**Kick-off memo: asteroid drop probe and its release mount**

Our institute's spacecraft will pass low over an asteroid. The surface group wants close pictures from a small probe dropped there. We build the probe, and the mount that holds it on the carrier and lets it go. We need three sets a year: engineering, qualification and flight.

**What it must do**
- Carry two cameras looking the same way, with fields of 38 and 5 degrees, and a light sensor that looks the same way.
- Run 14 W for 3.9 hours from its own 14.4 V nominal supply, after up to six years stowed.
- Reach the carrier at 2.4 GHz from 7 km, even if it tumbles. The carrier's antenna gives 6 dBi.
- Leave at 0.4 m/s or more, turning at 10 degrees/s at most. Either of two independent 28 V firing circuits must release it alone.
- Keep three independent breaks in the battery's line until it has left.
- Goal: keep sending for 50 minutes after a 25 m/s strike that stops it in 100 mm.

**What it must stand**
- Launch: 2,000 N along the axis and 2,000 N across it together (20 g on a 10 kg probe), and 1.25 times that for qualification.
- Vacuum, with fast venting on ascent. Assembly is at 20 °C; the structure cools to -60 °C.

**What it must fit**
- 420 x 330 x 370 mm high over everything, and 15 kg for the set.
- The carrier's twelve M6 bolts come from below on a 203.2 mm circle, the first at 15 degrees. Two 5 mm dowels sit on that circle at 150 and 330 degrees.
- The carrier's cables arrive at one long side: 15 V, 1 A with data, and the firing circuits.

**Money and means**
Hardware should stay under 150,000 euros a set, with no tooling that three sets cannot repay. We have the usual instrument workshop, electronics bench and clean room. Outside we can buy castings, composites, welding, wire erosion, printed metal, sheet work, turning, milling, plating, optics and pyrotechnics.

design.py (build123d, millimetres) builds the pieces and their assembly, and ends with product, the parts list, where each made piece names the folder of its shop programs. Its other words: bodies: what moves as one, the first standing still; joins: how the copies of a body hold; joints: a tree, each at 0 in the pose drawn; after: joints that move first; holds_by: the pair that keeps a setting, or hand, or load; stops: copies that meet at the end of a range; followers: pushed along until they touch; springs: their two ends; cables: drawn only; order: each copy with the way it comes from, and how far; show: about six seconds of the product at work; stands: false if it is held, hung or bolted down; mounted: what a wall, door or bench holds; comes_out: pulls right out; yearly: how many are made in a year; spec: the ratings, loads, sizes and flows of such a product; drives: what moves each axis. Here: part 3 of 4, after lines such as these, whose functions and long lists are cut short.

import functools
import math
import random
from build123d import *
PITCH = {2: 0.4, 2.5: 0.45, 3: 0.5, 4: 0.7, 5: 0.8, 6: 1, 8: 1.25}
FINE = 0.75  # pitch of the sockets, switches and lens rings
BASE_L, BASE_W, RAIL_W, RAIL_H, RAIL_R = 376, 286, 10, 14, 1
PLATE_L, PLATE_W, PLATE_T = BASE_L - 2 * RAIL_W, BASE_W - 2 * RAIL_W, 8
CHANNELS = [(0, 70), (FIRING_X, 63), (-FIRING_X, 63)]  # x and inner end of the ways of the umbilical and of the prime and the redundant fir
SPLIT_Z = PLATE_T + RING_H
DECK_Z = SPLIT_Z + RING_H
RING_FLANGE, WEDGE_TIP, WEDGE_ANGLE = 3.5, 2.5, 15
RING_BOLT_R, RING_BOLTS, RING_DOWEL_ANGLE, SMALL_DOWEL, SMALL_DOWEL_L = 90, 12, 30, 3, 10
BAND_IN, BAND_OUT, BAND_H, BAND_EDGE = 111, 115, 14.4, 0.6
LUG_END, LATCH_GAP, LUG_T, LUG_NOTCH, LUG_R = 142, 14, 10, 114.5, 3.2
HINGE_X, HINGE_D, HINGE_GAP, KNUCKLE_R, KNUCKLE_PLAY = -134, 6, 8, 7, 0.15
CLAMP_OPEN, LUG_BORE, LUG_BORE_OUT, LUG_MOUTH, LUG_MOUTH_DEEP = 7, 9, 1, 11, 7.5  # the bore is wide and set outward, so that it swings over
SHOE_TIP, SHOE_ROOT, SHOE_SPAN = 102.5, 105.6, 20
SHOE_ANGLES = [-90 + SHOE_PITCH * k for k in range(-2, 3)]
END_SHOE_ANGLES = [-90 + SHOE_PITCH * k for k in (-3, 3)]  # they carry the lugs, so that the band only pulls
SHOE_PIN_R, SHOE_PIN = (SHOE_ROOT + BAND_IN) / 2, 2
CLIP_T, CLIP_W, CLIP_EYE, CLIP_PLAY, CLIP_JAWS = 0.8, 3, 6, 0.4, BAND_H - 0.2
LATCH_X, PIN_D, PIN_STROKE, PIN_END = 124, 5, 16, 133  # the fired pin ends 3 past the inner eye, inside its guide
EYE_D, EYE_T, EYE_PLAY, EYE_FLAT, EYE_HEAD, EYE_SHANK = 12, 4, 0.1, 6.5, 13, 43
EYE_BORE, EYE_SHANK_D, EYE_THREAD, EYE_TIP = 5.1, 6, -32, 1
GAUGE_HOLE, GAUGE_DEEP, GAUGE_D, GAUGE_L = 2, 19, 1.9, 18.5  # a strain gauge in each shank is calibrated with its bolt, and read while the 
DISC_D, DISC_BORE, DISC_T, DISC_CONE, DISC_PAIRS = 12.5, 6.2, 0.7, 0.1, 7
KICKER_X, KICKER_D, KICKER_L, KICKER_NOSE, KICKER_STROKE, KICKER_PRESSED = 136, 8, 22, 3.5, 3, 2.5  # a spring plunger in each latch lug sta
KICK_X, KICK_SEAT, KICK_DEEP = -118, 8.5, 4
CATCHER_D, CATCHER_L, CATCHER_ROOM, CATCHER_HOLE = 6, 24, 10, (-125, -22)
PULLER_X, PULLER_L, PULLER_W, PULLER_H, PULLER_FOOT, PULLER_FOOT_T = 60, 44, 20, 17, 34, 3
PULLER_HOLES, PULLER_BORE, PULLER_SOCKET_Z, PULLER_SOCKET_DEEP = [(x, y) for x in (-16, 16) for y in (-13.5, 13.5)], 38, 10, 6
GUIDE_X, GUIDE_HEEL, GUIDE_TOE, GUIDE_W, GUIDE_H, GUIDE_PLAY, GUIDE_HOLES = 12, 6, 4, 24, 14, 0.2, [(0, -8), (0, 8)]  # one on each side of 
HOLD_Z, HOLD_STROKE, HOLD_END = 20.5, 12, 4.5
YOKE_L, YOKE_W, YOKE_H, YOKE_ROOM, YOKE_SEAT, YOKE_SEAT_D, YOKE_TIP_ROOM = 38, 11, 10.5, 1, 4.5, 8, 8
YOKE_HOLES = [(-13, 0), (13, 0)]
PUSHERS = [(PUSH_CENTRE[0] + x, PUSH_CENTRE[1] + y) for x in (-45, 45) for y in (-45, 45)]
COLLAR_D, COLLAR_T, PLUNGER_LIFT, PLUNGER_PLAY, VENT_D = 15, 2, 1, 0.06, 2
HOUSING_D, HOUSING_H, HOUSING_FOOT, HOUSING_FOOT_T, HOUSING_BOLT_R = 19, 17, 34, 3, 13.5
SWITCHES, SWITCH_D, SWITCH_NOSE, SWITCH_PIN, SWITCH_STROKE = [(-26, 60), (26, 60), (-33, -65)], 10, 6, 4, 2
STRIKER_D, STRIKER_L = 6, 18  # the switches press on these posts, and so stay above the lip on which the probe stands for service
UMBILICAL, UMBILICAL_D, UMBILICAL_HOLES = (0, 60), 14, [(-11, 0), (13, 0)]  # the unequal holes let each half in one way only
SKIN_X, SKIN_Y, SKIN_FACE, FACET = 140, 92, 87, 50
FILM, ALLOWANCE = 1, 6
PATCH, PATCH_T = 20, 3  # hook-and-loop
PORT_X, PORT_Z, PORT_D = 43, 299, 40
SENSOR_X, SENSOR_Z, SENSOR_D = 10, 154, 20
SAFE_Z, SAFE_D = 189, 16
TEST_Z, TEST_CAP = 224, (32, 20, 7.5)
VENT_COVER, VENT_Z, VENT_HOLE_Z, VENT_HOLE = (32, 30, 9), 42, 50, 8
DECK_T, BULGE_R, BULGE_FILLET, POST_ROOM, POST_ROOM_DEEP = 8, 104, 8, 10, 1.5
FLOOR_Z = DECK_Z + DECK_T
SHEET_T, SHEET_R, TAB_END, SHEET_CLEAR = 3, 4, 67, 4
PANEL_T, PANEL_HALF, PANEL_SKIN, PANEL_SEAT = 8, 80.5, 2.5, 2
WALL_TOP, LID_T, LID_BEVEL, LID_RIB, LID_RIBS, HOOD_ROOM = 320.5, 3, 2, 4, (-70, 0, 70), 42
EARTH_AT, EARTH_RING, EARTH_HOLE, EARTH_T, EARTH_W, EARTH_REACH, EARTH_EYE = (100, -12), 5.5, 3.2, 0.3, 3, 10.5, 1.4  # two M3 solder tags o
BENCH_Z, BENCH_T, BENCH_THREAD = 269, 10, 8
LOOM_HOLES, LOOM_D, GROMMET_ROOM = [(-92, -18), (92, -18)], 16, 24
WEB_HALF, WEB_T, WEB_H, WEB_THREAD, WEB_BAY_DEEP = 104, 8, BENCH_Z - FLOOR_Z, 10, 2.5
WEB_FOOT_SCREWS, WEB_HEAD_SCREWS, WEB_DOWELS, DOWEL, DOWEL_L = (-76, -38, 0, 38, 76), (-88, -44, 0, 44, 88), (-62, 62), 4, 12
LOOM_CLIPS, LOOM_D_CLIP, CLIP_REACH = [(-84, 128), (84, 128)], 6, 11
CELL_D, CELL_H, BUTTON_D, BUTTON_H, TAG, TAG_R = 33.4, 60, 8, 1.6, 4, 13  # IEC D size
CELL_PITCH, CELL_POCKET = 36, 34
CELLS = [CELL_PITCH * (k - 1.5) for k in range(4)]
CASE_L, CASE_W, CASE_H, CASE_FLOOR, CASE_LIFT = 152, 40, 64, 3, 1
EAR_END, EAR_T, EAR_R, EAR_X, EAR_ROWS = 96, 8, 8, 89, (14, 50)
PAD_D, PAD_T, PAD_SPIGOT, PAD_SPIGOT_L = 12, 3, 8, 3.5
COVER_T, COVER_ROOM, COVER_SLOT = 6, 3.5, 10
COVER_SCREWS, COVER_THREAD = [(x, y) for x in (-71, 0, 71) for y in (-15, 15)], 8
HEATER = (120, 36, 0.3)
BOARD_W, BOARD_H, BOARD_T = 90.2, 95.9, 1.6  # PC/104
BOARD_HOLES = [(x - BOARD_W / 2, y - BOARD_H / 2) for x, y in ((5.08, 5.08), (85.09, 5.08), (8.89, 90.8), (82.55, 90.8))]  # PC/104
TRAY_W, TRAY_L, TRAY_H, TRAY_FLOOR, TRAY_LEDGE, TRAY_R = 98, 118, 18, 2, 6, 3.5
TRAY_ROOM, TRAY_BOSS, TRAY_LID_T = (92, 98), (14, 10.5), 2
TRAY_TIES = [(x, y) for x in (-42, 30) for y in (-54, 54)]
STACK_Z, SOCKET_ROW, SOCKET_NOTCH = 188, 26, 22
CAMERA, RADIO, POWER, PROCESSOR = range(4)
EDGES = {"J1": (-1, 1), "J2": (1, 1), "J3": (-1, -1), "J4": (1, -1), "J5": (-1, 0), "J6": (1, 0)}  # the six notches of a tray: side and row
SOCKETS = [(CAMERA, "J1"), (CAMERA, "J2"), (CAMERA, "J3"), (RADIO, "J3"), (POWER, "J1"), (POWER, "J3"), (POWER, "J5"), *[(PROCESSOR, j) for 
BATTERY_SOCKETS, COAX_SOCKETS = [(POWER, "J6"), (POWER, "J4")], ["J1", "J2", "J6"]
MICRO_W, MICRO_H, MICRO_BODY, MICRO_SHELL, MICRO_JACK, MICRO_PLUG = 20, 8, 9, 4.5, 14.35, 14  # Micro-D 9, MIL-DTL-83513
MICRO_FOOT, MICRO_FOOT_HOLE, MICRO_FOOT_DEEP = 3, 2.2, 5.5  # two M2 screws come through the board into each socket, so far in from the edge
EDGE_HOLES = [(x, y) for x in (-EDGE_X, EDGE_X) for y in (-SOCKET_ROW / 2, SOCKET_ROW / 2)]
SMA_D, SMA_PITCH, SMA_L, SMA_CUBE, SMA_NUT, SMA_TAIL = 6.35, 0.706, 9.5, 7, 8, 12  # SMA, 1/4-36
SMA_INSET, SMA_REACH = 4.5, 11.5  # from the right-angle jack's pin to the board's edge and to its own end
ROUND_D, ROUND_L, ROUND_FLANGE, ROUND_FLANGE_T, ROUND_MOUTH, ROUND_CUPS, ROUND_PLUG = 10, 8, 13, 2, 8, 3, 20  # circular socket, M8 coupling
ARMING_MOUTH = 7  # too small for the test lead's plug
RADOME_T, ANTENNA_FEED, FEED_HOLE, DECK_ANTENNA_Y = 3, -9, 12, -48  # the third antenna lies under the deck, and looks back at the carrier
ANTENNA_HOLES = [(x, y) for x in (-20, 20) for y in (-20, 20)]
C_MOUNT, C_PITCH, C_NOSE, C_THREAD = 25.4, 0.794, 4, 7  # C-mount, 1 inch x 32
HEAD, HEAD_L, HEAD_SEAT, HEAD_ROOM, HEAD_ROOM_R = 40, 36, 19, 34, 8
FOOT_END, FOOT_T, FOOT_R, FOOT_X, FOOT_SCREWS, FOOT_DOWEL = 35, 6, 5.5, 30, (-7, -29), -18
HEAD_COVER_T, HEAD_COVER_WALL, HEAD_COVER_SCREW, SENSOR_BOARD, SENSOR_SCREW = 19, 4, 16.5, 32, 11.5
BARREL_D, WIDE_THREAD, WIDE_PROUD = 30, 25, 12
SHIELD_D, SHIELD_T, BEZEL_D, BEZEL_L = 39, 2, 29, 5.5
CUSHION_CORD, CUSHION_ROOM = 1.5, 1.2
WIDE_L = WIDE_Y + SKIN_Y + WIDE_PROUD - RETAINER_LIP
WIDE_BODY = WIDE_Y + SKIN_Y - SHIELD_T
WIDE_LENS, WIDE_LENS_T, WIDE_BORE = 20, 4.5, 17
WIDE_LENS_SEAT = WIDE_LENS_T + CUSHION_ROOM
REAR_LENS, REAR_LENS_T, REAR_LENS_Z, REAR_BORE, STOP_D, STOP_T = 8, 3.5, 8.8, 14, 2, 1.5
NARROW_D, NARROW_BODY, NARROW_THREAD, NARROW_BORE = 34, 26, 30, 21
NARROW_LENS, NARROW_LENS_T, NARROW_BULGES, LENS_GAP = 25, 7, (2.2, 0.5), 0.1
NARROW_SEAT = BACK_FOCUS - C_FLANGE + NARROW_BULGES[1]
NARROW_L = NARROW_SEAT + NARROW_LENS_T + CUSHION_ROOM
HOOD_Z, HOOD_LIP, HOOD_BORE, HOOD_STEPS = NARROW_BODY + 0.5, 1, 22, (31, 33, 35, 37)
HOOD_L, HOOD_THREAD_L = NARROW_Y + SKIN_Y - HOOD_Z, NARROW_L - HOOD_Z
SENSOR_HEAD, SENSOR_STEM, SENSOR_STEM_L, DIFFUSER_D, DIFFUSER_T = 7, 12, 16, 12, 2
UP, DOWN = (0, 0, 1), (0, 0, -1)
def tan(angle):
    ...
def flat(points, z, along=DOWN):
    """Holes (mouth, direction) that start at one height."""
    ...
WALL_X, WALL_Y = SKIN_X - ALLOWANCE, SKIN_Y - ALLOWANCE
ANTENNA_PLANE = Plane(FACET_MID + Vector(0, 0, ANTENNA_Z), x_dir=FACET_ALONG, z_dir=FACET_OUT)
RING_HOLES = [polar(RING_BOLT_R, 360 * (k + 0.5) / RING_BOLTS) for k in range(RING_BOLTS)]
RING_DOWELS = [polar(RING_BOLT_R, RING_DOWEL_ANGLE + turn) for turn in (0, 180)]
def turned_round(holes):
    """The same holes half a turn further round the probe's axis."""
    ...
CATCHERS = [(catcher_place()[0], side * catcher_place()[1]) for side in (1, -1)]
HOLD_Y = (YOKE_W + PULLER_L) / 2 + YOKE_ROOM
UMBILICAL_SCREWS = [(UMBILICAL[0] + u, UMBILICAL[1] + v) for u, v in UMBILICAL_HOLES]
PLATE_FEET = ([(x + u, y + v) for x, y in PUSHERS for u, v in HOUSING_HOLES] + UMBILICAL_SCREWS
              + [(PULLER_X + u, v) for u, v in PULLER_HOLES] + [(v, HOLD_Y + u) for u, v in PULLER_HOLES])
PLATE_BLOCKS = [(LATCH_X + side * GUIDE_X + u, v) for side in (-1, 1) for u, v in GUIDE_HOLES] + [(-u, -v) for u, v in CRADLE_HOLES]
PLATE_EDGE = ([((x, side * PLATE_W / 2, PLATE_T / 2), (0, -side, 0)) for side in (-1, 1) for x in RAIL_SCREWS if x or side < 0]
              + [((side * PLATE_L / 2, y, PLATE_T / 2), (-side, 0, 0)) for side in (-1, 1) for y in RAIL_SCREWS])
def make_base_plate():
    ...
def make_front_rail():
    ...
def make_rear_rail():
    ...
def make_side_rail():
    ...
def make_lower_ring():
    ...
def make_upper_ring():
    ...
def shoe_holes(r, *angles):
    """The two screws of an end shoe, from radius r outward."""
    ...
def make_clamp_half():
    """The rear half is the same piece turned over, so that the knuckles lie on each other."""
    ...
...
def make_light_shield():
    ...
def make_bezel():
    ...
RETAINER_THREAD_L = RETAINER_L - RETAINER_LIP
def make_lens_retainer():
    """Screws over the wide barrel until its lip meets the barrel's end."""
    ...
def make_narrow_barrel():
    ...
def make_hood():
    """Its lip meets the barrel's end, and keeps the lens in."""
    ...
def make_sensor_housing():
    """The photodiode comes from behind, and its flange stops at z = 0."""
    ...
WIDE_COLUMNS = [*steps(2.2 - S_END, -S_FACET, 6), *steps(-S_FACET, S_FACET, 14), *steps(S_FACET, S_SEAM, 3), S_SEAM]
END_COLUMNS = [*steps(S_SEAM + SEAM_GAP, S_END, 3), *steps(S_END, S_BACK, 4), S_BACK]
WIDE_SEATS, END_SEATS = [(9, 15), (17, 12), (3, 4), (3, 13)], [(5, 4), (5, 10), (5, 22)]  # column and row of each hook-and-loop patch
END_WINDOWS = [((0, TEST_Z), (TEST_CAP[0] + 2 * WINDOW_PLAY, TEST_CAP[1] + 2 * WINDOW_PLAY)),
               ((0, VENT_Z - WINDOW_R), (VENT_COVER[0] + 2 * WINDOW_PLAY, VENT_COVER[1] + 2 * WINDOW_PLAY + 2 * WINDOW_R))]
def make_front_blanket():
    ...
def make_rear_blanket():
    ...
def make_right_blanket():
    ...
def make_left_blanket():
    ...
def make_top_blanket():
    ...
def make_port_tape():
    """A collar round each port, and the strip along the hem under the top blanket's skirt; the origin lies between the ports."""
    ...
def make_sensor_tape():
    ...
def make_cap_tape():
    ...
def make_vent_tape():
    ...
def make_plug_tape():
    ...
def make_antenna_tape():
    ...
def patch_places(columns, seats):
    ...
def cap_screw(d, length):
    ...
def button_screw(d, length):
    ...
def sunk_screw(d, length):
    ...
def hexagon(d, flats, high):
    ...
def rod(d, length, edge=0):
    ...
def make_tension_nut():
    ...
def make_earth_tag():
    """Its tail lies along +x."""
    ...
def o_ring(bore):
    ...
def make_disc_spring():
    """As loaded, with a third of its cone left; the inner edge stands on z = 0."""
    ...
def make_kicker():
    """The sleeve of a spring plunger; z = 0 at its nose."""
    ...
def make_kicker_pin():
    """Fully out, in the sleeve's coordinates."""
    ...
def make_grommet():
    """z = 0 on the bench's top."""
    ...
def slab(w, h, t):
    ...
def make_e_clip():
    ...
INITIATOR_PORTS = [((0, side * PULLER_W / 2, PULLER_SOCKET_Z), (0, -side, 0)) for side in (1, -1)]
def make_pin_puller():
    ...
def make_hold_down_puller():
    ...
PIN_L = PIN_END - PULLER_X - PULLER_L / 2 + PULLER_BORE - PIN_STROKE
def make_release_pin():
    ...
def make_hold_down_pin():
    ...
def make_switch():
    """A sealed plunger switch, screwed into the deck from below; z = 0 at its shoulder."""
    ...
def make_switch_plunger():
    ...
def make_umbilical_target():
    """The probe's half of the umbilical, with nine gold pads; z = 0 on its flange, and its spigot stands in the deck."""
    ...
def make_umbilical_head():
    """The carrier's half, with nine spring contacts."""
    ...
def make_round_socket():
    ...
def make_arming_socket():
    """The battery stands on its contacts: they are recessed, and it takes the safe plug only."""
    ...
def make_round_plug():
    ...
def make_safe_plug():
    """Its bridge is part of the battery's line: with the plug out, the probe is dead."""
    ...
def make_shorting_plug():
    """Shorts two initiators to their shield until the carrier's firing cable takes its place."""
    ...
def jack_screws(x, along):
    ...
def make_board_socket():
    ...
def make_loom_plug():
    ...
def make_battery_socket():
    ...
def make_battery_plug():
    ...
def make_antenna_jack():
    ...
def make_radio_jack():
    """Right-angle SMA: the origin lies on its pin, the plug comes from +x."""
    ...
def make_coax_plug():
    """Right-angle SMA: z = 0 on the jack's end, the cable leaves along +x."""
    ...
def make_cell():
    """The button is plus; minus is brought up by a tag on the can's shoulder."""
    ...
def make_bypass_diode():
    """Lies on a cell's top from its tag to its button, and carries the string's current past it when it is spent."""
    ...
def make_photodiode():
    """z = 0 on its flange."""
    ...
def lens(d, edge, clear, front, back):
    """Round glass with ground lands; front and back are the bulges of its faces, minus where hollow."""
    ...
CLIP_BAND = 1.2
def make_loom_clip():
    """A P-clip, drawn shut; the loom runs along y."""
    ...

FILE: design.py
# ================================================================ where things stand
def driven(holes, back=0):
    """Places of screws whose heads bear so far in front of these holes."""
    return [Location(Plane(Vector(at) - Vector(along) * back, z_dir=-Vector(along))) for at, along in holes]


def within(frames, places):
    return [frame * place for frame in frames for place in places]


def at_height(points, z):
    return [Pos(x, y, z) for x, y in points]


HALF_TURN = Rot(0, 0, 180)
BOTH_SIDES = [Location(), HALF_TURN]
FACING = Location(Plane.XZ)  # x across, y up, z toward the viewer
HALVES = [Pos(0, 0, SPLIT_Z), Pos(0, 0, SPLIT_Z) * Rot(180, 0, 0)]
SHOES, END_SHOES = [within(HALVES, [Rot(0, 0, angle) for angle in angles]) for angles in (SHOE_ANGLES, END_SHOE_ANGLES)]
EYES = [Pos(LATCH_X, 0, SPLIT_Z) * Rot(-90, 0, 0), Pos(LATCH_X, 0, SPLIT_Z) * Rot(90, 0, 180)]
ON_LUGS = within(EYES, [Pos(0, 0, -LATCH_GAP - LUG_T) * Rot(180, 0, 0)])  # z runs out along the eye bolt
DISC_PAIR = 2 * DISC_T + DISC_CONE
# a pair's rim bears on the lug, and a pair's bore on the nut
DISCS = [Pos(0, 0, DISC_PAIR * k + DISC_T * n + (DISC_T + DISC_CONE) * (1 - k % 2)) * Rot(180 * (1 - k % 2), 0, 0) for k in range(DISC_PAIRS) for n in (0, 1)]
GUIDES = [Pos(LATCH_X, 0, PLATE_T) * side * Pos(-GUIDE_X, 0) for side in BOTH_SIDES]
KICKERS = within(HALVES, [Pos(KICKER_X, -GUIDE_W / 2) * Rot(-90, 0, 0)])  # at the pin's tip
PULLERS = [Pos(PULLER_X, 0, PLATE_T), Pos(0, HOLD_Y, PLATE_T) * Rot(0, 0, -90)]
INITIATORS = within(PULLERS, driven(INITIATOR_PORTS))
PANELS = within(BOTH_SIDES, [FACING * Pos(0, 0, WALL_Y - PANEL_T)])
CASE_Y, CASE_Z = WEB_T / 2 + PAD_T + CASE_W / 2, FLOOR_Z + CASE_LIFT
CASES = within(BOTH_SIDES, [Pos(0, -CASE_Y, CASE_Z)])
TRAYS = within(BOTH_SIDES, [FACING * Pos(0, STACK_Z, WEB_T / 2 + k * TRAY_H) for k in (0, 1)])  # camera interface, radio, power, processor
BOARDS = within(TRAYS, [Pos(0, 0, TRAY_LEDGE)])
CAMERAS = [FACING * Pos(x, PORT_Z, -y) for x, y in HEADS]
COVERS = within(CAMERAS, [Pos(0, 0, -HEAD_L) * Rot(0, 180, 0)])
WALL_ANTENNAS = within(BOTH_SIDES[::-1], [Location(ANTENNA_PLANE)])
ANTENNAS = [*WALL_ANTENNAS, Pos(0, DECK_ANTENNA_Y, DECK_Z) * Rot(0, 180, 0)]
EARTH_TAGS = within(BOTH_SIDES, [Pos(*EARTH_AT, WALL_TOP + LID_T) * Rot(0, 0, -90)])
SENSOR = FACING * Pos(SENSOR_X, SENSOR_Z, WALL_Y)
RIGHT_END = Location(Plane.YZ.offset(WALL_X))
END_SOCKETS = within([RIGHT_END], [Pos(0, SAFE_Z), Pos(0, TEST_Z)])
CARRIER_SOCKET, *FIRING_SOCKETS = [HALF_TURN * FACING * Pos(-x, RAIL_H / 2, BASE_W / 2) for x, _ in CHANNELS]
FEEDS = within(ANTENNAS, [Pos(0, ANTENNA_FEED) * Rot(0, 180, 0)])


def edge_place(tray, socket):
    side, row = EDGES[socket]
    return BOARDS[tray] * Pos(side * BOARD_W / 2, row * SOCKET_ROW, BOARD_T) * Rot(0, 0, 90 - 90 * side)


RADIO_JACKS = [edge_place(RADIO, j) * Pos(-SMA_INSET, 0) for j in COAX_SOCKETS]
COAX_PLUGS = ([jack * Location(Plane((SMA_REACH, 0, MICRO_H / 2), x_dir=(0, way, 0), z_dir=(1, 0, 0))) for jack, way in zip(RADIO_JACKS, (-1, 1, -1))]
              + [feed * Pos(0, 0, SMA_L) * Rot(0, 0, turn) for feed, turn in zip(FEEDS, (-90, -90, 0))])
CLIPS = [HALF_TURN * FACING * Pos(x, z, WEB_T / 2) * Rot(0, 0, 180 * (x > 0)) for x, z in LOOM_CLIPS]
PATCHES = (within(BOTH_SIDES, patch_places(WIDE_COLUMNS, WIDE_SEATS)) + within(BOTH_SIDES, patch_places(END_COLUMNS, END_SEATS))
           + at_height([(x, y) for x in (-75, 75) for y in (-45, 45)], WALL_TOP + LID_T))
END_SCREWS = END_CLEAR[2:] + turned_round(END_CLEAR)  # the vent cover takes the first two

SCREWS = {
    "Rail screw": driven(PLATE_EDGE, RAIL_W),
    "Ring screw": driven(flat(RING_HOLES, PLATE_T) + flat(RING_HOLES, DECK_Z, UP), RING_FLANGE),
    "Foot screw": at_height(PLATE_FEET, PLATE_T + HOUSING_FOOT_T),
    "Guide screw": at_height(PLATE_BLOCKS, PLATE_T + GUIDE_H),
    "Yoke screw": driven(flat(YOKE_HOLES, DECK_Z, UP), YOKE_H - YOKE_SEAT),
    "Umbilical screw": driven(flat(UMBILICAL_SCREWS, DECK_Z, UP), PULLER_FOOT_T),
    "Shoe screw": within(END_SHOES, driven(shoe_holes(SHOE_ROOT, 0))),
    "Web screw": driven(flat([(x, 0) for x in WEB_FOOT_SCREWS], DECK_Z, UP) + flat([(x, 0) for x in WEB_HEAD_SCREWS], BENCH_Z + BENCH_T)),
    "Cover screw": within(CASES, at_height(COVER_SCREWS, CASE_H + COVER_T)),
    "Battery bolt": within([FACING], at_height(CASE_BOLTS, WEB_T / 2 + PAD_T + EAR_T)),
    "Board screw": within(BOARDS, at_height(BOARD_HOLES, BOARD_T)),
    "Edge screw": within(BOARDS, at_height(EDGE_HOLES, BOARD_T)),
    "Socket screw": within([edge_place(*socket) for socket in SOCKETS + BATTERY_SOCKETS], driven(flat(SOCKET_FEET, 0, UP), BOARD_T)),
    "Tie bolt": within(TRAYS[1::2], at_height(TRAY_TIES, TRAY_H + TRAY_LID_T)),
    "Clip screw": within(CLIPS, [Pos(CLIP_REACH, 0, 2 * CLIP_BAND)]),
    "Camera screw": at_height(FOOT_HOLES, BENCH_Z + BENCH_T + FOOT_T),
    "Sensor screw": within(CAMERAS, driven(flat(SENSOR_HOLES, -HEAD_SEAT, UP), BOARD_T)),
    "Head screw": within(COVERS, at_height(HEAD_CORNERS, HEAD_COVER_T)),
    "Panel screw": [*within(PANELS, at_height(PANEL_HOLES, PANEL_T - PANEL_SEAT)), *within([RIGHT_END * Pos(0, VENT_Z)], at_height(VENT_HOLES, VENT_COVER[2] - VENT_SEAT))],
    "End screw": driven(END_SCREWS),
    "Antenna screw": within(ANTENNAS, at_height(ANTENNA_HOLES, BOARD_T + SLEEVE_H)),
    "Earth screw": within(EARTH_TAGS, [Pos(0, 0, EARTH_T)]),
    "Cap screw": within(END_SOCKETS[1:], at_height(CAP_HOLES, TEST_CAP[2] - TEST_SEAT)),
}

if __name__ == "__main__":
    half, shoe, clip, eye, side_rail, catcher = make_clamp_half(), make_shoe(), make_shoe_clip(), make_eye_bolt(), make_side_rail(), rod(CATCHER_D, CATCHER_L, 0.6)
    housing, plunger, pusher_spring, switch, switch_plunger = make_pusher_housing(), make_plunger(), make_pusher_spring(), make_switch(), make_switch_plunger()
    case, cover, pad, cell, link = make_battery_case(), make_battery_cover(), make_battery_pad(), make_cell(), make_cell_link()
    tray, tray_lid, board_socket, loom_plug, coax_plug = make_tray(), make_tray_lid(), make_board_socket(), make_loom_plug(), make_coax_plug()
    head, head_cover, sensor_board, round_socket, round_plug = make_camera_head(), make_camera_cover(), make_sensor_board(), make_round_socket(), make_round_plug()
    end_panel, antenna, radome, antenna_jack, radio_jack = make_end_panel(), make_antenna_board(), make_radome(), make_antenna_jack(), make_radio_jack()
    shoe_pin, web_dowel, small_dowel, loom_clip = rod(SHOE_PIN, 16, 0.2), rod(DOWEL, DOWEL_L, 0.4), rod(SMALL_DOWEL, SMALL_DOWEL_L, 0.3), make_loom_clip()
    tension_nut, gauge, disc, lock_nut_4, socket_nut = make_tension_nut(), rod(GAUGE_D, GAUGE_L), make_disc_spring(), hexagon(4, 7, 5), hexagon(ROUND_D, 16, 5)
    guide, kicker, kicker_pin, striker, shorting_plug = make_pin_guide(), make_kicker(), make_kicker_pin(), rod(STRIKER_D, STRIKER_L, 0.6), make_shorting_plug()
    bypass, battery_socket, battery_plug, antenna_tape = make_bypass_diode(), make_battery_socket(), make_battery_plug(), make_antenna_tape()
    sleeve, earth_tag = make_radome_sleeve(), make_earth_tag()
    heater, thermistor, patch, end_shoe, grommet, shim = slab(*HEATER), slab(6, 4, 2), slab(PATCH, PATCH, PATCH_T), make_end_shoe(), make_grommet(), make_focus_shim()
    wide, narrow = CAMERAS
    assembly = Compound(children=[
        Location() * make_base_plate(),  # Base plate-1
        Pos(0, (RAIL_W - BASE_W) / 2) * make_front_rail(),  # Front rail-1
        HALF_TURN * Pos(0, (RAIL_W - BASE_W) / 2) * make_rear_rail(),  # Rear rail-1
        *[side * Pos((BASE_L - RAIL_W) / 2, 0) * Rot(0, 0, 90) * side_rail for side in BOTH_SIDES],  # Side rail
        *[place * button_screw(4, 20) for place in SCREWS["Rail screw"]],  # Rail screw
        Pos(0, 0, SPLIT_Z) * make_lower_ring(),  # Lower ring-1
        *[place * small_dowel for z in (PLATE_T + RING_FLANGE - SMALL_DOWEL_L, DECK_Z - RING_FLANGE) for place in at_height(RING_DOWELS, z)],  # Ring dowel
        *[place * cap_screw(5, 10) for place in SCREWS["Ring screw"]],  # Ring screw
        *[place * housing for place in at_height(PUSHERS, PLATE_T)],  # Pusher housing
        *[place * plunger for place in at_height(PUSHERS, PLATE_T + PLUNGER_LIFT)],  # Plunger
        *[place * pusher_spring for place in at_height(PUSHERS, PLATE_T)],  # Pusher spring
        PULLERS[0] * make_pin_puller(),  # Pin puller-1
        Pos(PIN_END - PIN_L, 0, SPLIT_Z) * Rot(0, 90, 0) * make_release_pin(),  # Release pin-1
        *[place * guide for place in GUIDES],  # Pin guide
        PULLERS[1] * make_hold_down_puller(),  # Hold-down puller-1
        Pos(0, -HOLD_END, HOLD_Z) * Rot(-90, 0, 0) * make_hold_down_pin(),  # Hold-down pin-1
        Pos(0, 0, PLATE_T) * HALF_TURN * make_yoke_cradle(),  # Yoke cradle-1
        Pos(0, 0, DECK_Z) * make_yoke(),  # Yoke-1
        *[place * cap_screw(4, 20) for place in SCREWS["Yoke screw"]],  # Yoke screw
        *[place * round_plug for place in INITIATORS],  # Firing plug
        *[place * round_socket for place in FIRING_SOCKETS],  # Firing socket
        *[place * Pos(0, 0, ROUND_FLANGE_T) * shorting_plug for place in FIRING_SOCKETS],  # Shorting plug
        *[place * striker for place in at_height(SWITCHES, 0)],  # Striker
        Pos(*UMBILICAL, PLATE_T) * make_umbilical_head(),  # Umbilical head-1
        *[place * cap_screw(3, 10) for place in SCREWS["Foot screw"]],  # Foot screw
        *[place * cap_screw(3, 20) for place in SCREWS["Guide screw"]],  # Guide screw
        Pos(HINGE_X, 0, PLATE_T) * make_hinge_post(),  # Hinge post-1
        Pos(HINGE_X, 0, PLATE_T + POST_GROOVE) * make_e_clip(),  # Hinge clip-1
        *[place * catcher for place in at_height(CATCHERS, 0)],  # Catcher
        *[place * half for place in HALVES],  # Clamp half
        *[place * shoe for place in SHOES],  # Shoe
        *[place * clip for place in SHOES],  # Shoe clip
        *[place * Pos(SHOE_PIN_R, 0, -BAND_H / 2 - CLIP_T) * shoe_pin for place in SHOES],  # Shoe pin
        *[place * end_shoe for place in END_SHOES],  # End shoe
        *[place * sunk_screw(2, 8) for place in SCREWS["Shoe screw"]],  # Shoe screw
        *[place * eye for place in EYES],  # Eye bolt
        *[place * Pos(0, 0, -EYE_SHANK) * gauge for place in EYES],  # Bolt gauge
        *[place * disc for place in within(ON_LUGS, DISCS)],  # Disc spring
        *[place * Pos(0, 0, DISC_PAIRS * DISC_PAIR) * tension_nut for place in ON_LUGS],  # Tension nut
        *[place * Pos(0, 0, KICKER_PRESSED - KICKER_STROKE) * kicker for place in KICKERS],  # Kicker
        *[place * Pos(0, 0, -KICKER_STROKE) * kicker_pin for place in KICKERS],  # Kicker pin
        Pos(KICK_X, -HINGE_GAP - KICK_DEEP, SPLIT_Z) * Rot(-90, 0, 0) * make_clamp_spring(),  # Clamp spring-1
        Pos(0, 0, SPLIT_Z) * make_upper_ring(),  # Upper ring-1
        Pos(0, 0, DECK_Z) * make_deck(),  # Deck-1
        *[place * switch for place in at_height(SWITCHES, DECK_Z)],  # Separation switch
        *[place * switch_plunger for place in at_height(SWITCHES, STRIKER_L)],  # Switch plunger
        Pos(*UMBILICAL, DECK_Z) * make_umbilical_target(),  # Umbilical target-1
        *[place * cap_screw(3, 10) for place in SCREWS["Umbilical screw"]],  # Umbilical screw
        FACING * make_web(),  # Web-1
        *[Pos(x, 0, z - DOWEL_L / 2) * web_dowel for z in (FLOOR_Z, BENCH_Z) for x in WEB_DOWELS],  # Web dowel
        *[place * sunk_screw(4, 16) for place in SCREWS["Web screw"]],  # Web screw
        *[side * FACING * place * pad for side in BOTH_SIDES for place in at_height(CASE_BOLTS, WEB_T / 2)],  # Battery pad
        *[place * case for place in CASES],  # Battery case
        *[place * cell for place in within(CASES, at_height([(x, 0) for x in CELLS], CASE_FLOOR))],  # Cell
        *[place * link for place in within(CASES, at_height([(x + (CELL_PITCH - TAG_R) / 2, 0) for x in CELLS[:-1]], CASE_FLOOR + CELL_H + BUTTON_H))],  # Cell link
        *[place * bypass for place in within(CASES, at_height([(x, 0) for x in CELLS], CASE_FLOOR + CELL_H))],  # Bypass diode
        *[place * Pos(0, 0, CASE_H) * cover for place in CASES],  # Battery cover
        *[place * cap_screw(3, 12) for place in SCREWS["Cover screw"]],  # Cover screw
        *[place * Pos(0, -CASE_W / 2, CASE_H / 2 - 6) * FACING * heater for place in CASES],  # Heater
        *[place * Pos(0, -CASE_W / 2, CASE_H - 10) * FACING * thermistor for place in CASES],  # Thermistor
        *[place * cap_screw(4, 40) for place in SCREWS["Battery bolt"]],  # Battery bolt
        *[HALF_TURN * FACING * Pos(-x, z, WEB_T / 2 + PAD_T + EAR_T) * lock_nut_4 for x, z in CASE_BOLTS],  # Battery nut
        *[place * tray for place in TRAYS],  # Tray
        BOARDS[CAMERA] * make_camera_board(),  # Camera board-1
        BOARDS[RADIO] * make_radio_board(),  # Radio board-1
        BOARDS[POWER] * make_power_board(),  # Power board-1
        BOARDS[PROCESSOR] * make_processor_board(),  # Processor board-1
        *[place * cap_screw(3, 6) for place in SCREWS["Board screw"]],  # Board screw
        *[place * cap_screw(2, 6) for place in SCREWS["Edge screw"]],  # Edge screw
        *[edge_place(*socket) * board_socket for socket in SOCKETS],  # Board socket
        *[edge_place(*socket) * loom_plug for socket in SOCKETS],  # Loom plug
        *[edge_place(*socket) * battery_socket for socket in BATTERY_SOCKETS],  # Battery socket
        *[edge_place(*socket) * battery_plug for socket in BATTERY_SOCKETS],  # Battery plug
        *[place * cap_screw(2, 6) for place in SCREWS["Socket screw"]],  # Socket screw
        *[place * radio_jack for place in RADIO_JACKS],  # Radio jack
        *[place * Pos(0, 0, TRAY_H) * tray_lid for place in TRAYS[1::2]],  # Tray lid
        *[place * cap_screw(4, 45) for place in SCREWS["Tie bolt"]],  # Tie bolt
        *[place * loom_clip for place in CLIPS],  # Loom clip
        *[place * button_screw(4, 10) for place in SCREWS["Clip screw"]],  # Clip screw
        Pos(0, 0, BENCH_Z) * make_bench(),  # Bench-1
        *[place * grommet for place in at_height(LOOM_HOLES, BENCH_Z + BENCH_T)],  # Grommet
        *[place * head for place in CAMERAS],  # Camera head
        *[place * small_dowel for place in at_height(FOOT_DOWELS, BENCH_Z + BENCH_T - 6)],  # Camera dowel
        *[place * cap_screw(4, 14) for place in SCREWS["Camera screw"]],  # Camera screw
        *[place * Pos(0, 0, -HEAD_SEAT - BOARD_T) * sensor_board for place in CAMERAS],  # Sensor board
        *[place * cap_screw(2, 6) for place in SCREWS["Sensor screw"]],  # Sensor screw
        *[place * head_cover for place in COVERS],  # Camera cover
        *[place * cap_screw(2.5, 25) for place in SCREWS["Head screw"]],  # Head screw
        *[place * round_socket for place in [*within(COVERS, [Pos(0, 0, HEAD_COVER_T)]), END_SOCKETS[1], CARRIER_SOCKET]],  # Round socket
        END_SOCKETS[0] * make_arming_socket(),  # Arming socket-1
        *[place * Pos(0, 0, HEAD_COVER_T + ROUND_FLANGE_T) * round_plug for place in COVERS],  # Camera plug
        *[place * shim for place in CAMERAS],  # Focus shim
        wide * make_wide_barrel(),  # Wide barrel-1
        wide * Pos(0, 0, WIDE_BODY) * make_light_shield(),  # Light shield-1
        wide * Pos(0, 0, WIDE_BODY + SHIELD_T) * make_bezel(),  # Bezel-1
        wide * Pos(0, 0, WIDE_L - WIDE_LENS_SEAT) * lens(WIDE_LENS, WIDE_LENS_T, 12, 0, -2.85),  # Wide front lens-1
        wide * Pos(0, 0, WIDE_L - CUSHION_ROOM / 2) * o_ring(WIDE_BORE),  # Wide cushion-1
        wide * Pos(0, 0, WIDE_L - RETAINER_THREAD_L) * make_lens_retainer(),  # Lens retainer-1
        wide * Pos(0, 0, REAR_LENS_Z) * Rot(180, 0, 0) * lens(REAR_LENS, REAR_LENS_T, 7, 0.9, 0),  # Wide rear lens-1
        narrow * make_narrow_barrel(),  # Narrow barrel-1
        narrow * Pos(0, 0, HOOD_Z) * make_hood(),  # Hood-1
        narrow * Pos(0, 0, NARROW_SEAT) * lens(NARROW_LENS, NARROW_LENS_T, NARROW_BORE - 0.5, *NARROW_BULGES),  # Narrow lens-1
        narrow * Pos(0, 0, NARROW_L - CUSHION_ROOM / 2) * o_ring(HOOD_BORE),  # Narrow cushion-1
        PANELS[0] * make_front_panel(),  # Front panel-1
        PANELS[1] * make_rear_panel(),  # Rear panel-1
        SENSOR * make_sensor_housing(),  # Sensor housing-1
        SENSOR * Pos(0, 0, SENSOR_HEAD - DIFFUSER_T) * rod(DIFFUSER_D, DIFFUSER_T),  # Diffuser-1
        SENSOR * make_photodiode(),  # Photodiode-1
        SENSOR * Pos(0, 0, -PANEL_T) * Rot(180, 0, 0) * hexagon(SENSOR_STEM, 18, 6),  # Sensor nut-1
        *[place * end_panel for place in BOTH_SIDES],  # End panel
        Pos(0, 0, WALL_TOP) * make_lid(),  # Lid-1
        *[place * earth_tag for place in EARTH_TAGS],  # Earth tag
        *[place * button_screw(3, 6) for place in SCREWS["Earth screw"]],  # Earth screw
        *[place * button_screw(3, 12) for place in SCREWS["Panel screw"]],  # Panel screw
        *[place * button_screw(3, 8) for place in SCREWS["End screw"]],  # End screw
        *[place * antenna for place in ANTENNAS],  # Antenna board
        *[place * Pos(0, 0, BOARD_T) * radome for place in ANTENNAS],  # Radome
        *[place * sleeve for place in within(ANTENNAS, at_height(ANTENNA_HOLES, BOARD_T))],  # Radome sleeve
        *[place * sunk_screw(3, 10) for place in SCREWS["Antenna screw"]],  # Antenna screw
        *[place * antenna_jack for place in FEEDS],  # Antenna jack
        *[place * coax_plug for place in COAX_PLUGS],  # Coax plug
        *[place * Pos(0, 0, -SHEET_T) * Rot(180, 0, 30) * socket_nut for place in END_SOCKETS],  # Socket nut
        END_SOCKETS[0] * Pos(0, 0, ROUND_FLANGE_T) * make_safe_plug(),  # Safe plug-1
        END_SOCKETS[1] * make_test_cap(),  # Test cap-1
        *[place * button_screw(3, 6) for place in SCREWS["Cap screw"]],  # Cap screw
        RIGHT_END * Pos(0, VENT_Z) * make_vent_cover(),  # Vent cover-1
        *[place * patch for place in PATCHES],  # Patch
        Location() * make_front_blanket(),  # Front blanket-1
        HALF_TURN * make_rear_blanket(),  # Rear blanket-1
        Location() * make_right_blanket(),  # Right blanket-1
        HALF_TURN * make_left_blanket(),  # Left blanket-1
        Location() * make_top_blanket(),  # Top blanket-1
        FACING * Pos(0, PORT_Z, SKIN_Y) * make_port_tape(),  # Port tape-1
        SENSOR * Pos(0, 0, ALLOWANCE) * make_sensor_tape(),  # Sensor tape-1
        END_SOCKETS[0] * Pos(0, 0, ALLOWANCE) * make_plug_tape(),  # Plug tape-1
        RIGHT_END * Pos(*END_WINDOWS[0][0], ALLOWANCE) * make_cap_tape(),  # Cap tape-1
        RIGHT_END * Pos(*END_WINDOWS[1][0], ALLOWANCE) * make_vent_tape(),  # Vent tape-1
        *[place * Pos(0, 0, ALLOWANCE) * antenna_tape for place in WALL_ANTENNAS],  # Antenna tape
    ])


# ================================================================ the product
def copies(name, *numbers):
    """Names of copies: one number, or the first and the last."""
    return [f"{name}-{k}" for k in range(numbers[0], numbers[-1] + 1)]


def made(material, finish, **more):
    return {"material": material, "finish": finish, **more}


def bought(name, material, finish, grams, *threads, **more):
    return {"bought": name, "material": material, "finish": finish, "grams": grams, **({"threads": list(threads)} if threads else {}), **more}


def thread(male, d, pitch, start, end):
    ends = [list(p) if isinstance(p, tuple) else [0, 0, p] for p in (start, end)]
    return {"male": male, "d": d, "pitch": pitch, "from": ends[0], "to": ends[1]}


AL, HARD_AL, SHEET_AL, STEEL, TOUGH_STEEL = "aluminium 6061-T6", "aluminium 7075-T6", "aluminium 5052-H32", "stainless steel 303", "alloy steel 42CrMo4"
BLACK, DARK, FOIL = "black anodised aluminium", "#33303c anodised aluminium", "gold"
# Twelve loose foils of aluminised polyester, with net between them and amber polyimide outside, cut flat and sewn at the hems. It is limp, and crinkles as it is hung;
QUILT = made("fabric", FOIL)
TAPE = made("PET", "#d9961f plastic", flexible=True)

MADE = {
    "Base plate": made(AL, "polished aluminium"), "Front rail": made(AL, "polished aluminium"), "Rear rail": made(AL, "polished aluminium"), "Side rail": made(AL, "polished aluminium"),
    "Lower ring": made(HARD_AL, DARK), "Upper ring": made(HARD_AL, DARK), "Clamp half": made(HARD_AL, DARK), "Shoe": made(HARD_AL, DARK), "End shoe": made(HARD_AL, DARK),
    "Shoe clip": made("stainless steel 304", "stainless steel", flexible=True), "Eye bolt": made(TOUGH_STEEL, "nickel", threads=[thread(True, EYE_SHANK_D, PITCH[EYE_SHANK_D], EYE_THREAD, -EYE_SHANK)]), "Hinge post": made(TOUGH_STEEL, "nickel"),
    "Pin guide": made(HARD_AL, DARK), "Pusher housing": made(AL, DARK), "Plunger": made(STEEL, "stainless steel"),
    "Pusher spring": made("stainless spring steel 301", "stainless steel"), "Clamp spring": made("stainless spring steel 301", "stainless steel"),
    "Deck": made(AL, "aluminium"), "Web": made(HARD_AL, "aluminium"), "Bench": made(AL, BLACK), "Lid": made(AL, "aluminium"),
    "Front panel": made(AL, "aluminium"), "Rear panel": made(AL, "aluminium"), "End panel": made(SHEET_AL, "aluminium"),
    "Test cap": made(AL, FOIL), "Vent cover": made(AL, FOIL),
    "Battery case": made(AL, "aluminium"), "Battery cover": made("phenolic laminate", "#8a5a2b plastic"), "Battery pad": made("phenolic laminate", "#8a5a2b plastic"),
    "Cell link": made("nickel silver", "nickel"), "Tray": made(AL, "aluminium"), "Tray lid": made(SHEET_AL, "aluminium"),
    **{f"{name} board": made("FR4", "green") for name in ("Power", "Processor", "Camera", "Radio", "Sensor", "Antenna")}, "Radome": made("PTFE", "white plastic"),
    "Camera head": made(AL, BLACK, threads=[thread(False, C_MOUNT, C_PITCH, 0, -C_THREAD)]), "Camera cover": made(AL, BLACK), "Focus shim": made("stainless steel 304", "stainless steel"),
    "Wide barrel": made(AL, BLACK, threads=[thread(True, C_MOUNT, C_PITCH, -C_NOSE, C_END), thread(True, WIDE_THREAD, FINE, WIDE_BODY + SHIELD_T, WIDE_L)]),
    "Light shield": made(AL, BLACK), "Bezel": made(STEEL, "stainless steel", threads=[thread(False, WIDE_THREAD, FINE, 0, BEZEL_L)]),
    "Narrow barrel": made(AL, BLACK, threads=[thread(True, C_MOUNT, C_PITCH, -C_NOSE, C_END), thread(True, NARROW_THREAD, FINE, NARROW_BODY + RELIEF, NARROW_L)]),
    "Hood": made(AL, BLACK, threads=[thread(False, NARROW_THREAD, FINE, 0, HOOD_THREAD_L - RELIEF)]), "Sensor housing": made(STEEL, "stainless steel"),
    **{f"{name} blanket": QUILT for name in ("Front", "Rear", "Right", "Left", "Top")},
    **{f"{name} tape": TAPE for name in ("Port", "Sensor", "Plug", "Antenna")}, "Yoke": made(HARD_AL, DARK), "Yoke cradle": made(AL, DARK),
    "Lens retainer": made(AL, "#3c3c48 anodised aluminium", threads=[thread(False, WIDE_THREAD, FINE, 0, RETAINER_THREAD_L - RELIEF)]), "Radome sleeve": made(STEEL, "stainless steel"),
    "Cap tape": TAPE, "Vent tape": TAPE,
}

STANDARD = {
    "Rail screw": "ISO7380 M4x20", "Ring screw": "ISO4762 M5x10", "Foot screw": "ISO4762 M3x10", "Guide screw": "ISO4762 M3x20", "Hinge clip": "DIN6799 5",
    "Catcher": "ISO2338 6x24", "Shoe pin": "ISO8752 2x16", "Tension nut": "ISO7040 M6", "Web dowel": "ISO2338 4x12",
    "Web screw": "ISO10642 M4x16", "Cover screw": "ISO4762 M3x12", "Battery bolt": "ISO4762 M4x40", "Battery nut": "ISO10511 M4", "Board screw": "ISO4762 M3x6",
    "Tie bolt": "ISO4762 M4x45", "Clip screw": "ISO7380 M4x10", "Camera dowel": "ISO2338 3x10", "Camera screw": "ISO4762 M4x14", "Sensor screw": "ISO4762 M2x6",
    "Head screw": "ISO4762 M2.5x25", "Sensor nut": "ISO4035 M12x1", "Panel screw": "ISO7380 M3x12", "End screw": "ISO7380 M3x8", "Antenna screw": "ISO10642 M3x10",
    "Socket nut": "ISO4035 M10x0.75", "Cap screw": "ISO7380 M3x6", "Shoe screw": "ISO10642 M2x8", "Ring dowel": "ISO2338 3x10",
    "Yoke screw": "ISO4762 M4x20", "Umbilical screw": "ISO4762 M3x10", "Striker": "ISO2338 6x18", "Socket screw": "ISO4762 M2x6", "Earth screw": "ISO7380 M3x6", "Edge screw": "ISO4762 M2x6",
}
# N in each eye bolt, set to 3 % by its gauge, and the probe's weight at 20 g. Launch needs 645 in the band, and qualification 806. Set 3 % low, with the flanks bedded in by 0.01,
# the band 10 K warmer than the rings, and the kicker's and the clamp spring's share taken off, 935 are left
TENSION, LAUNCH = 1200, 2000
PULL, HOLD_PULL = 4000, 1000  # N; at the highest tension, 1300, the eyes drag with 650 on a worn dry film and with 2100 on bare metal; the yoke drags with under 200
PULLER, HOLD_PULLER = [f"pyrotechnic pin puller actuator {newtons} N on either of two initiators, hardened pin, stroke {stroke} mm, fired at 28 V"
                       for newtons, stroke in ((PULL, PIN_STROKE), (HOLD_PULL, HOLD_STROKE))]
SWITCH, KICKER = "sealed plunger switch M10x0.75, normally closed, two poles in parallel, 28 V 5 A", "spring plunger M8 x 22, pin, socket, steel, 10 to 38 N"
INITIATOR_THREADS = [thread(False, ROUND_MOUTH, 1, at, tuple(Vector(at) + Vector(along) * PULLER_SOCKET_DEEP)) for at, along in INITIATOR_PORTS]
ROUND_THREADS = [thread(True, ROUND_D, FINE, 0, -ROUND_L), thread(False, ROUND_MOUTH, 1, ROUND_FLANGE_T, ROUND_FLANGE_T - 7)]
PLUG_THREAD = thread(True, ROUND_MOUTH, 1, 0, -5)
JACK_POSTS, JACK_SCREWS = [[thread(male, 2, PITCH[2], at, (end, *at[1:])) for at, _ in jack_screws(MICRO_SHELL, -1)] for male, end in ((False, -1), (True, 0.5))]
FEET = [thread(False, 2, PITCH[2], (x, y, 0), (x, y, MICRO_FOOT_DEEP)) for x, y in SOCKET_FEET]
UNITS = {
    "Pin puller": bought(PULLER, "aluminium", "aluminium", 56, *INITIATOR_THREADS), "Release pin": bought(PULLER, "stainless steel", "stainless steel", 12),
    "Hold-down puller": bought(HOLD_PULLER, "aluminium", "aluminium", 56, *INITIATOR_THREADS), "Hold-down pin": bought(HOLD_PULLER, "stainless steel", "stainless steel", 6),
    "Firing plug": bought("circular connector plug, 2 pins and shield, own key, M8x1, 30 V 5 A", "brass", "nickel", 9, PLUG_THREAD),
    "Firing socket": bought("circular connector socket, 4 pins and shield, own key, M10x0.75 panel thread, 30 V 5 A", "brass", "nickel", 6, *ROUND_THREADS),
    "Shorting plug": bought("circular shorting plug, 4 pins and shield, M8x1", "aluminium", "nickel", 3, PLUG_THREAD),
    "Disc spring": bought("disc spring DIN 2093 A, 12.5 x 6.2 x 0.7, 660 N", "spring steel 51CrV4", "phosphated, dark grey", 0.51),
    "Bolt gauge": bought("bolt strain gauge 120 ohm, for a 2 mm hole, with two solder tabs for the ground crew's meter", "polyester", "#c8781e plastic", 0.1),
    "Kicker": bought(KICKER, "mild steel", "blackened steel", 5.38, thread(True, KICKER_D, PITCH[KICKER_D], -KICKER_L, 0)), "Kicker pin": bought(KICKER, "hardened steel", "hardened steel", 0.533),
    "Separation switch": bought(SWITCH, "stainless steel", "stainless steel", 8, thread(True, SWITCH_D, FINE, 0, DECK_T)),
    "Switch plunger": bought(SWITCH, "stainless steel", "stainless steel", 1),
    "Umbilical target": bought("umbilical connector, 9 gold pads, flanged, 28 V 3 A", "aluminium", "nickel", 9),
    "Umbilical head": bought("umbilical connector, 9 spring contacts, flanged, 28 V 3 A", "aluminium", "nickel", 6),
    "Cell": bought("lithium thionyl chloride primary cell, size D, 3.6 V 13 Ah, fused, with tags", "stainless steel", "white plastic", 100),
    "Heater": bought("polyimide film heater 14.4 V 3 W with thermostat and thermal fuse", "polyimide", "#c8781e plastic", 3),
    "Thermistor": bought("thermistor 10 k, surface type", "epoxy", "black plastic", 0.3),
    "Bypass diode": bought("Schottky diode SB240, 2 A 40 V, DO-41", "epoxy", "black plastic", 0.3),
    # each Micro-D pair has its jack posts keyed in a position of its own
    "Board socket": bought("Micro-D 9 socket, right-angle, board mount with two M2 inserts, keyed jack posts, 3 A", "aluminium", "nickel", 4, *JACK_POSTS, *FEET),
    "Loom plug": bought("Micro-D 9 plug with backshell and captive keyed jack screws, 3 A", "aluminium", "nickel", 5, *JACK_SCREWS),
    "Battery socket": bought("power connector socket, 2 x 4 pins at 2 mm, polarised, right-angle, board mount with two M2 inserts, 3 A", "pps", "black plastic", 3, *JACK_POSTS, *FEET),
    "Battery plug": bought("power connector plug, 2 x 4 shrouded contacts at 2 mm, polarised, with jack screws, 3 A", "pps", "black plastic", 4, *JACK_SCREWS),
    "Round socket": bought("circular connector socket, 9 pins, keyed, M10x0.75 panel thread, 30 V 2 A", "brass", "nickel", 6, *ROUND_THREADS),
    "Camera plug": bought("circular connector plug, 9 pins, keyed, M8x1, 30 V 2 A", "brass", "nickel", 9, PLUG_THREAD),
    "Arming socket": bought("circular connector socket, 4 recessed contacts, own key, M7x0.75 coupling, M10x0.75 panel thread, 30 V 2 A", "brass", "nickel", 6,
                            ROUND_THREADS[0], thread(False, ARMING_MOUTH, FINE, ROUND_FLANGE_T, ROUND_FLANGE_T - 7)),
    "Safe plug": bought("circular bridging plug, red, 4 pins, own key, M7x0.75, 30 V 4 A on doubled pins", "aluminium", "#e0584a paint", 4, thread(True, ARMING_MOUTH, FINE, 0, -5)),
    "Radio jack": bought("SMA connector jack, right-angle, board mount, legs on 5.08 x 5.08, 50 ohm", "brass", "gold", 4,
                         thread(True, SMA_D, SMA_PITCH, (SMA_REACH - 6, 0, MICRO_H / 2), (SMA_REACH, 0, MICRO_H / 2))),
    "Antenna jack": bought("SMA connector jack, upright, surface mount, 50 ohm", "brass", "gold", 2, thread(True, SMA_D, SMA_PITCH, 3, SMA_L)),
    "Coax plug": bought("SMA connector plug, right-angle, 50 ohm", "brass", "gold", 5, thread(False, SMA_D, SMA_PITCH, 0, -4)),
    "Grommet": bought("rubber grommet for a 16 mm hole, 16 x 12, 2 mm panel", "silicone", "black rubber", 1.4, flexible=True),
    "Loom clip": bought("nylon P-clip 6 mm, 10 wide, M4, black", "pa6", "black plastic", 0.65, flexible=True),
    # the lenses are ground to order; with the sensors they see 38 and 5 degrees
    "Wide front lens": bought("plano-concave lens 20 mm, f -15 mm, radiation-tolerant, coated", "glass", "#3a3a52 glass", 3),
    "Wide rear lens": bought("achromatic doublet lens 8 mm, f 16 mm, coated", "glass", "clear", 0.6),
    "Narrow lens": bought("achromatic doublet lens 25 mm, f 50 mm, radiation-tolerant, coated", "glass", "#232a5c glass", 12),
    **{f"{name} cushion": {"bought": f"ORING {bore}x{CUSHION_CORD}", "material": "silicone", "finish": "black rubber"} for name, bore in (("Wide", WIDE_BORE), ("Narrow", HOOD_BORE))},
    "Earth tag": bought("solder tag M3, straight", "brass", "tin", 0.11),
    "Diffuser": bought("opal glass diffuser 12 x 2", "glass", "#f0d8d8 glass", 0.6),
    "Photodiode": bought("silicon photodiode light sensor, TO-18", "steel", "nickel", 0.4),
    "Patch": bought("hook-and-loop fastener 20 x 20, self-adhesive pair", "polyester", "white plastic", 0.4),
}
PIECES = {**{name: {"folder": name.lower().replace(" ", "_"), **piece} for name, piece in MADE.items()},
          **{name: {"bought": size, "material": "stainless steel", "finish": "stainless steel"} for name, size in STANDARD.items()}, **UNITS}


def put(*names, way=UP, travel=40, **more):
    return {"put": [copy for name in names for copy in ([name] if isinstance(name, str) else name)], "from": [round(v, 4) for v in way], "travel": travel, **more}


def screw_in(name, first=1, last=None, travel=25):
    """One step for each way from which these screws are driven."""
    ways = {}
    for k in range(first, (last or len(SCREWS[name])) + 1):
        ways.setdefault(tuple(round(v, 4) + 0 for v in SCREWS[name][k - 1].z_axis.direction), []).append(f"{name}-{k}")
    return [put(names, way=way, travel=travel) for way, names in ways.items()]


def out_of(place, axis="z_axis"):
    return tuple(getattr(place, axis).direction)


FRONT, REAR, LEFT, RIGHT = (0, -1, 0), (0, 1, 0), (-1, 0, 0), (1, 0, 0)
BOARD_NAMES = ["Camera board-1", "Radio board-1", "Power board-1", "Processor board-1"]
HALF_COPIES = [[copy for name, n in (("Clamp half", 1), ("Shoe", 5), ("Shoe clip", 5), ("Shoe pin", 5), ("End shoe", 2), ("Shoe screw", 4)) for copy in copies(name, n * k + 1, n * k + n)] for k in (0, 1)]
DISC_COPIES = [copies("Disc spring", len(DISCS) * k + 1, len(DISCS) * (k + 1)) for k in (0, 1)]
LATCH_COPIES = [[*[f"{name}-{k + 1}" for name in ("Eye bolt", "Bolt gauge", "Tension nut", "Kicker")], *DISC_COPIES[k]] for k in (0, 1)]
HINGE_AXES = (DOWN, UP)
HALVES_OPEN = {copy: [0, side * round(-HINGE_X * tan(CLAMP_OPEN)), 0] for side, half in zip((-1, 1), HALF_COPIES) for copy in half}


def clamp_steps(k):
    """The half is dropped open on the post, and swung shut over its eye bolt."""
    n, steps = k + 1, [put(f"Clamp half-{k + 1}")]
    for i in range(5 * k, 5 * k + 5):
        out = out_of(SHOES[i], "x_axis")
        steps += [put(f"Shoe-{i + 1}", way=[-v for v in out], travel=15), put(f"Shoe clip-{i + 1}", way=out, travel=15)]
    steps += [put(copies("Shoe pin", 5 * k + 1, 5 * k + 5), travel=20), put(copies("End shoe", 2 * k + 1, 2 * k + 2)), *screw_in("Shoe screw", 4 * k + 1, 4 * k + 4, travel=15)]
    return [{"group": f"clamp {n}", "steps": steps}, put(f"@clamp {n}", turn={"at": [HINGE_X, 0, SPLIT_Z], "axis": HINGE_AXES[k], "angle": CLAMP_OPEN})]


def eye_steps(k):
    n = k + 1
    return [{"group": f"eye {n}", "steps": [put(f"Eye bolt-{n}"), put(f"Bolt gauge-{n}", way=(FRONT, REAR)[k], travel=25)]}, put(f"@eye {n}", way=RIGHT, travel=20)]


def latch_steps(k):
    n, out = k + 1, (FRONT, REAR)[k]
    return [*[put(copy, way=out, travel=70) for copy in (*DISC_COPIES[k], f"Tension nut-{n}")], put(f"Kicker-{n}", f"Kicker pin-{n}", way=out, travel=70)]


def battery_steps(k):
    n, out = k + 1, (FRONT, REAR)[k]
    return [{"group": f"battery {n}", "steps": [
        put(f"Battery case-{n}"), put(copies("Cell", 4 * k + 1, 4 * k + 4), travel=70), put(copies("Bypass diode", 4 * k + 1, 4 * k + 4)), put(copies("Cell link", 3 * k + 1, 3 * k + 3)),
        put(f"Battery cover-{n}"), *screw_in("Cover screw", 6 * k + 1, 6 * k + 6), put(f"Heater-{n}", f"Thermistor-{n}", way=out)]},
        put(copies("Battery pad", 4 * k + 1, 4 * k + 4), way=out, travel=15), put(f"@battery {n}", way=out, travel=15)]


def tray_steps(k):
    out = out_of(TRAYS[k])
    sockets = [f"Board socket-{i + 1}" for i, (tray, _) in enumerate(SOCKETS) if tray == k] + copies("Radio jack", 1, 3) * (k == RADIO) + copies("Battery socket", 1, 2) * (k == POWER)
    screws = [copy for i, (tray, _) in enumerate(SOCKETS + BATTERY_SOCKETS) if tray == k for copy in copies("Socket screw", 2 * i + 1, 2 * i + 2)]  # drawn up before the tails are soldered
    return [{"group": f"tray {k + 1}", "steps": [
        put(f"Tray-{k + 1}"), {"group": f"board {k + 1}", "steps": [put(BOARD_NAMES[k]), put(sockets, way=out), put(screws, way=[-v for v in out], travel=15)]},
        put(f"@board {k + 1}", way=out), *screw_in("Board screw", 4 * k + 1, 4 * k + 4), *screw_in("Edge screw", 4 * k + 1, 4 * k + 4)]}, put(f"@tray {k + 1}", way=out)]


def camera_steps(k, optics):
    n = k + 1
    return [{"group": f"camera {n}", "steps": [
        put(f"Camera head-{n}"), put(f"Sensor board-{n}", way=REAR), *screw_in("Sensor screw", 4 * k + 1, 4 * k + 4),
        {"group": f"camera back {n}", "steps": [put(f"Camera cover-{n}"), put(f"Round socket-{n}", way=REAR)]}, put(f"@camera back {n}", way=REAR),  # its lead is plugged to the board first
        *screw_in("Head screw", 4 * k + 1, 4 * k + 4, travel=30), {"group": f"lens {n}", "steps": [*optics, put(f"Focus shim-{n}", way=REAR, travel=10)]}, put(f"@lens {n}", way=FRONT)]},
        put(f"@camera {n}")]


def antenna_steps(k):
    n, out = k + 1, out_of(ANTENNAS[k])
    back = [-v for v in out]
    return [{"group": f"antenna {n}", "steps": [put(f"Antenna board-{n}"), put(f"Antenna jack-{n}", way=back)]}, put(f"@antenna {n}", way=out), put(f"Radome-{n}", way=out),
            put(copies("Radome sleeve", 4 * k + 1, 4 * k + 4), way=out), *screw_in("Antenna screw", 4 * k + 1, 4 * k + 4), put(f"Coax plug-{n + len(RADIO_JACKS)}", way=back, travel=10)]


FRONT_WALL_PLUGS, RIGHT_WALL_PLUGS = [[f"Loom plug-{SOCKETS.index(socket) + 1}" for socket in sockets] for sockets in ([(PROCESSOR, "J6")], [(POWER, "J5"), (PROCESSOR, "J5")])]


def plugs_on(side):
    """Of the core's own looms; each wall and each battery brings its plug with it."""
    plugs = [f"Loom plug-{i + 1}" for i, socket in enumerate(SOCKETS) if edge_place(*socket).position.X * side > 0]
    return [name for name in plugs if name not in FRONT_WALL_PLUGS + RIGHT_WALL_PLUGS] + [f"Coax plug-{i + 1}" for i, jack in enumerate(RADIO_JACKS) if jack.position.X * side > 0]


PROBE_STEPS = [
    put("Deck-1"), put(copies("Ring dowel", 3, 4), way=DOWN), put("Upper ring-1", way=DOWN), *screw_in("Ring screw", 13), put(copies("Web dowel", 1, 2)), put("Web-1"), *screw_in("Web screw", 1, 5),
    *battery_steps(0), *battery_steps(1), *screw_in("Battery bolt"), put(copies("Battery nut", 1, 4), way=REAR, travel=15),
    *[put(f"Separation switch-{n}", f"Switch plunger-{n}", way=DOWN) for n in (1, 2, 3)], put("Umbilical target-1", way=DOWN), *screw_in("Umbilical screw"), *antenna_steps(2),
    *[step for k in range(4) for step in tray_steps(k)], put("Tray lid-1", way=FRONT), put("Tray lid-2", way=REAR), *screw_in("Tie bolt", travel=50),
    put(plugs_on(-1), way=LEFT, travel=15), put(plugs_on(1), way=RIGHT, travel=15), put(copies("Loom clip", 1, 2), way=REAR), *screw_in("Clip screw"),
    put(copies("Web dowel", 3, 4)), put("Bench-1"), *screw_in("Web screw", 6), put(copies("Camera dowel", 1, 4)), put(copies("Grommet", 1, 2), travel=10),
    *camera_steps(0, [put("Wide barrel-1"), put("Wide rear lens-1", way=REAR), put("Wide front lens-1", "Light shield-1", way=FRONT), put("Bezel-1", "Wide cushion-1", way=FRONT),
                      put("Lens retainer-1", way=FRONT)]),
    *camera_steps(1, [put("Narrow barrel-1"), put("Narrow lens-1", way=FRONT), put("Narrow cushion-1", way=FRONT), put("Hood-1", way=FRONT)]),
    *screw_in("Camera screw"), put(copies("Camera plug", 1, 2), way=REAR, travel=15),
    {"group": "front wall", "steps": [put("Front panel-1"), put("Sensor housing-1", way=FRONT), put("Sensor nut-1", way=REAR), put("Photodiode-1", way=REAR), put("Diffuser-1", way=FRONT)]},
    put("@front wall", way=FRONT), put(FRONT_WALL_PLUGS, way=LEFT, travel=15), put("Rear panel-1", way=REAR), put("Lid-1"), *screw_in("Panel screw", 1, 16),
    {"group": "right wall", "steps": [put("End panel-1"), *antenna_steps(1), put("Arming socket-1", "Round socket-3", way=RIGHT), put(copies("Socket nut", 1, 2), way=LEFT)]},
    {"group": "left wall", "steps": [put("End panel-2"), *antenna_steps(0)]},
    put(RIGHT_WALL_PLUGS, way=RIGHT, travel=15), put("@right wall", way=RIGHT, travel=70), put(copies("Battery plug", 1, 2), way=LEFT, travel=15), put("@left wall", way=LEFT, travel=70),
    *screw_in("End screw"), put("Vent cover-1", "Test cap-1", way=RIGHT), *screw_in("Panel screw", 17), *screw_in("Cap screw"),
    *[put(f"Patch-{k + 1}", way=out_of(place), travel=10) for k, place in enumerate(PATCHES)],
    put("Front blanket-1", way=FRONT), put("Rear blanket-1", way=REAR), put("Right blanket-1", way=RIGHT), put("Left blanket-1", way=LEFT),
    put("Port tape-1", "Sensor tape-1", way=FRONT), put("Plug tape-1", "Cap tape-1", "Vent tape-1", way=RIGHT),
    *[put(f"Antenna tape-{k + 1}", way=out_of(place)) for k, place in enumerate(WALL_ANTENNAS)],
]
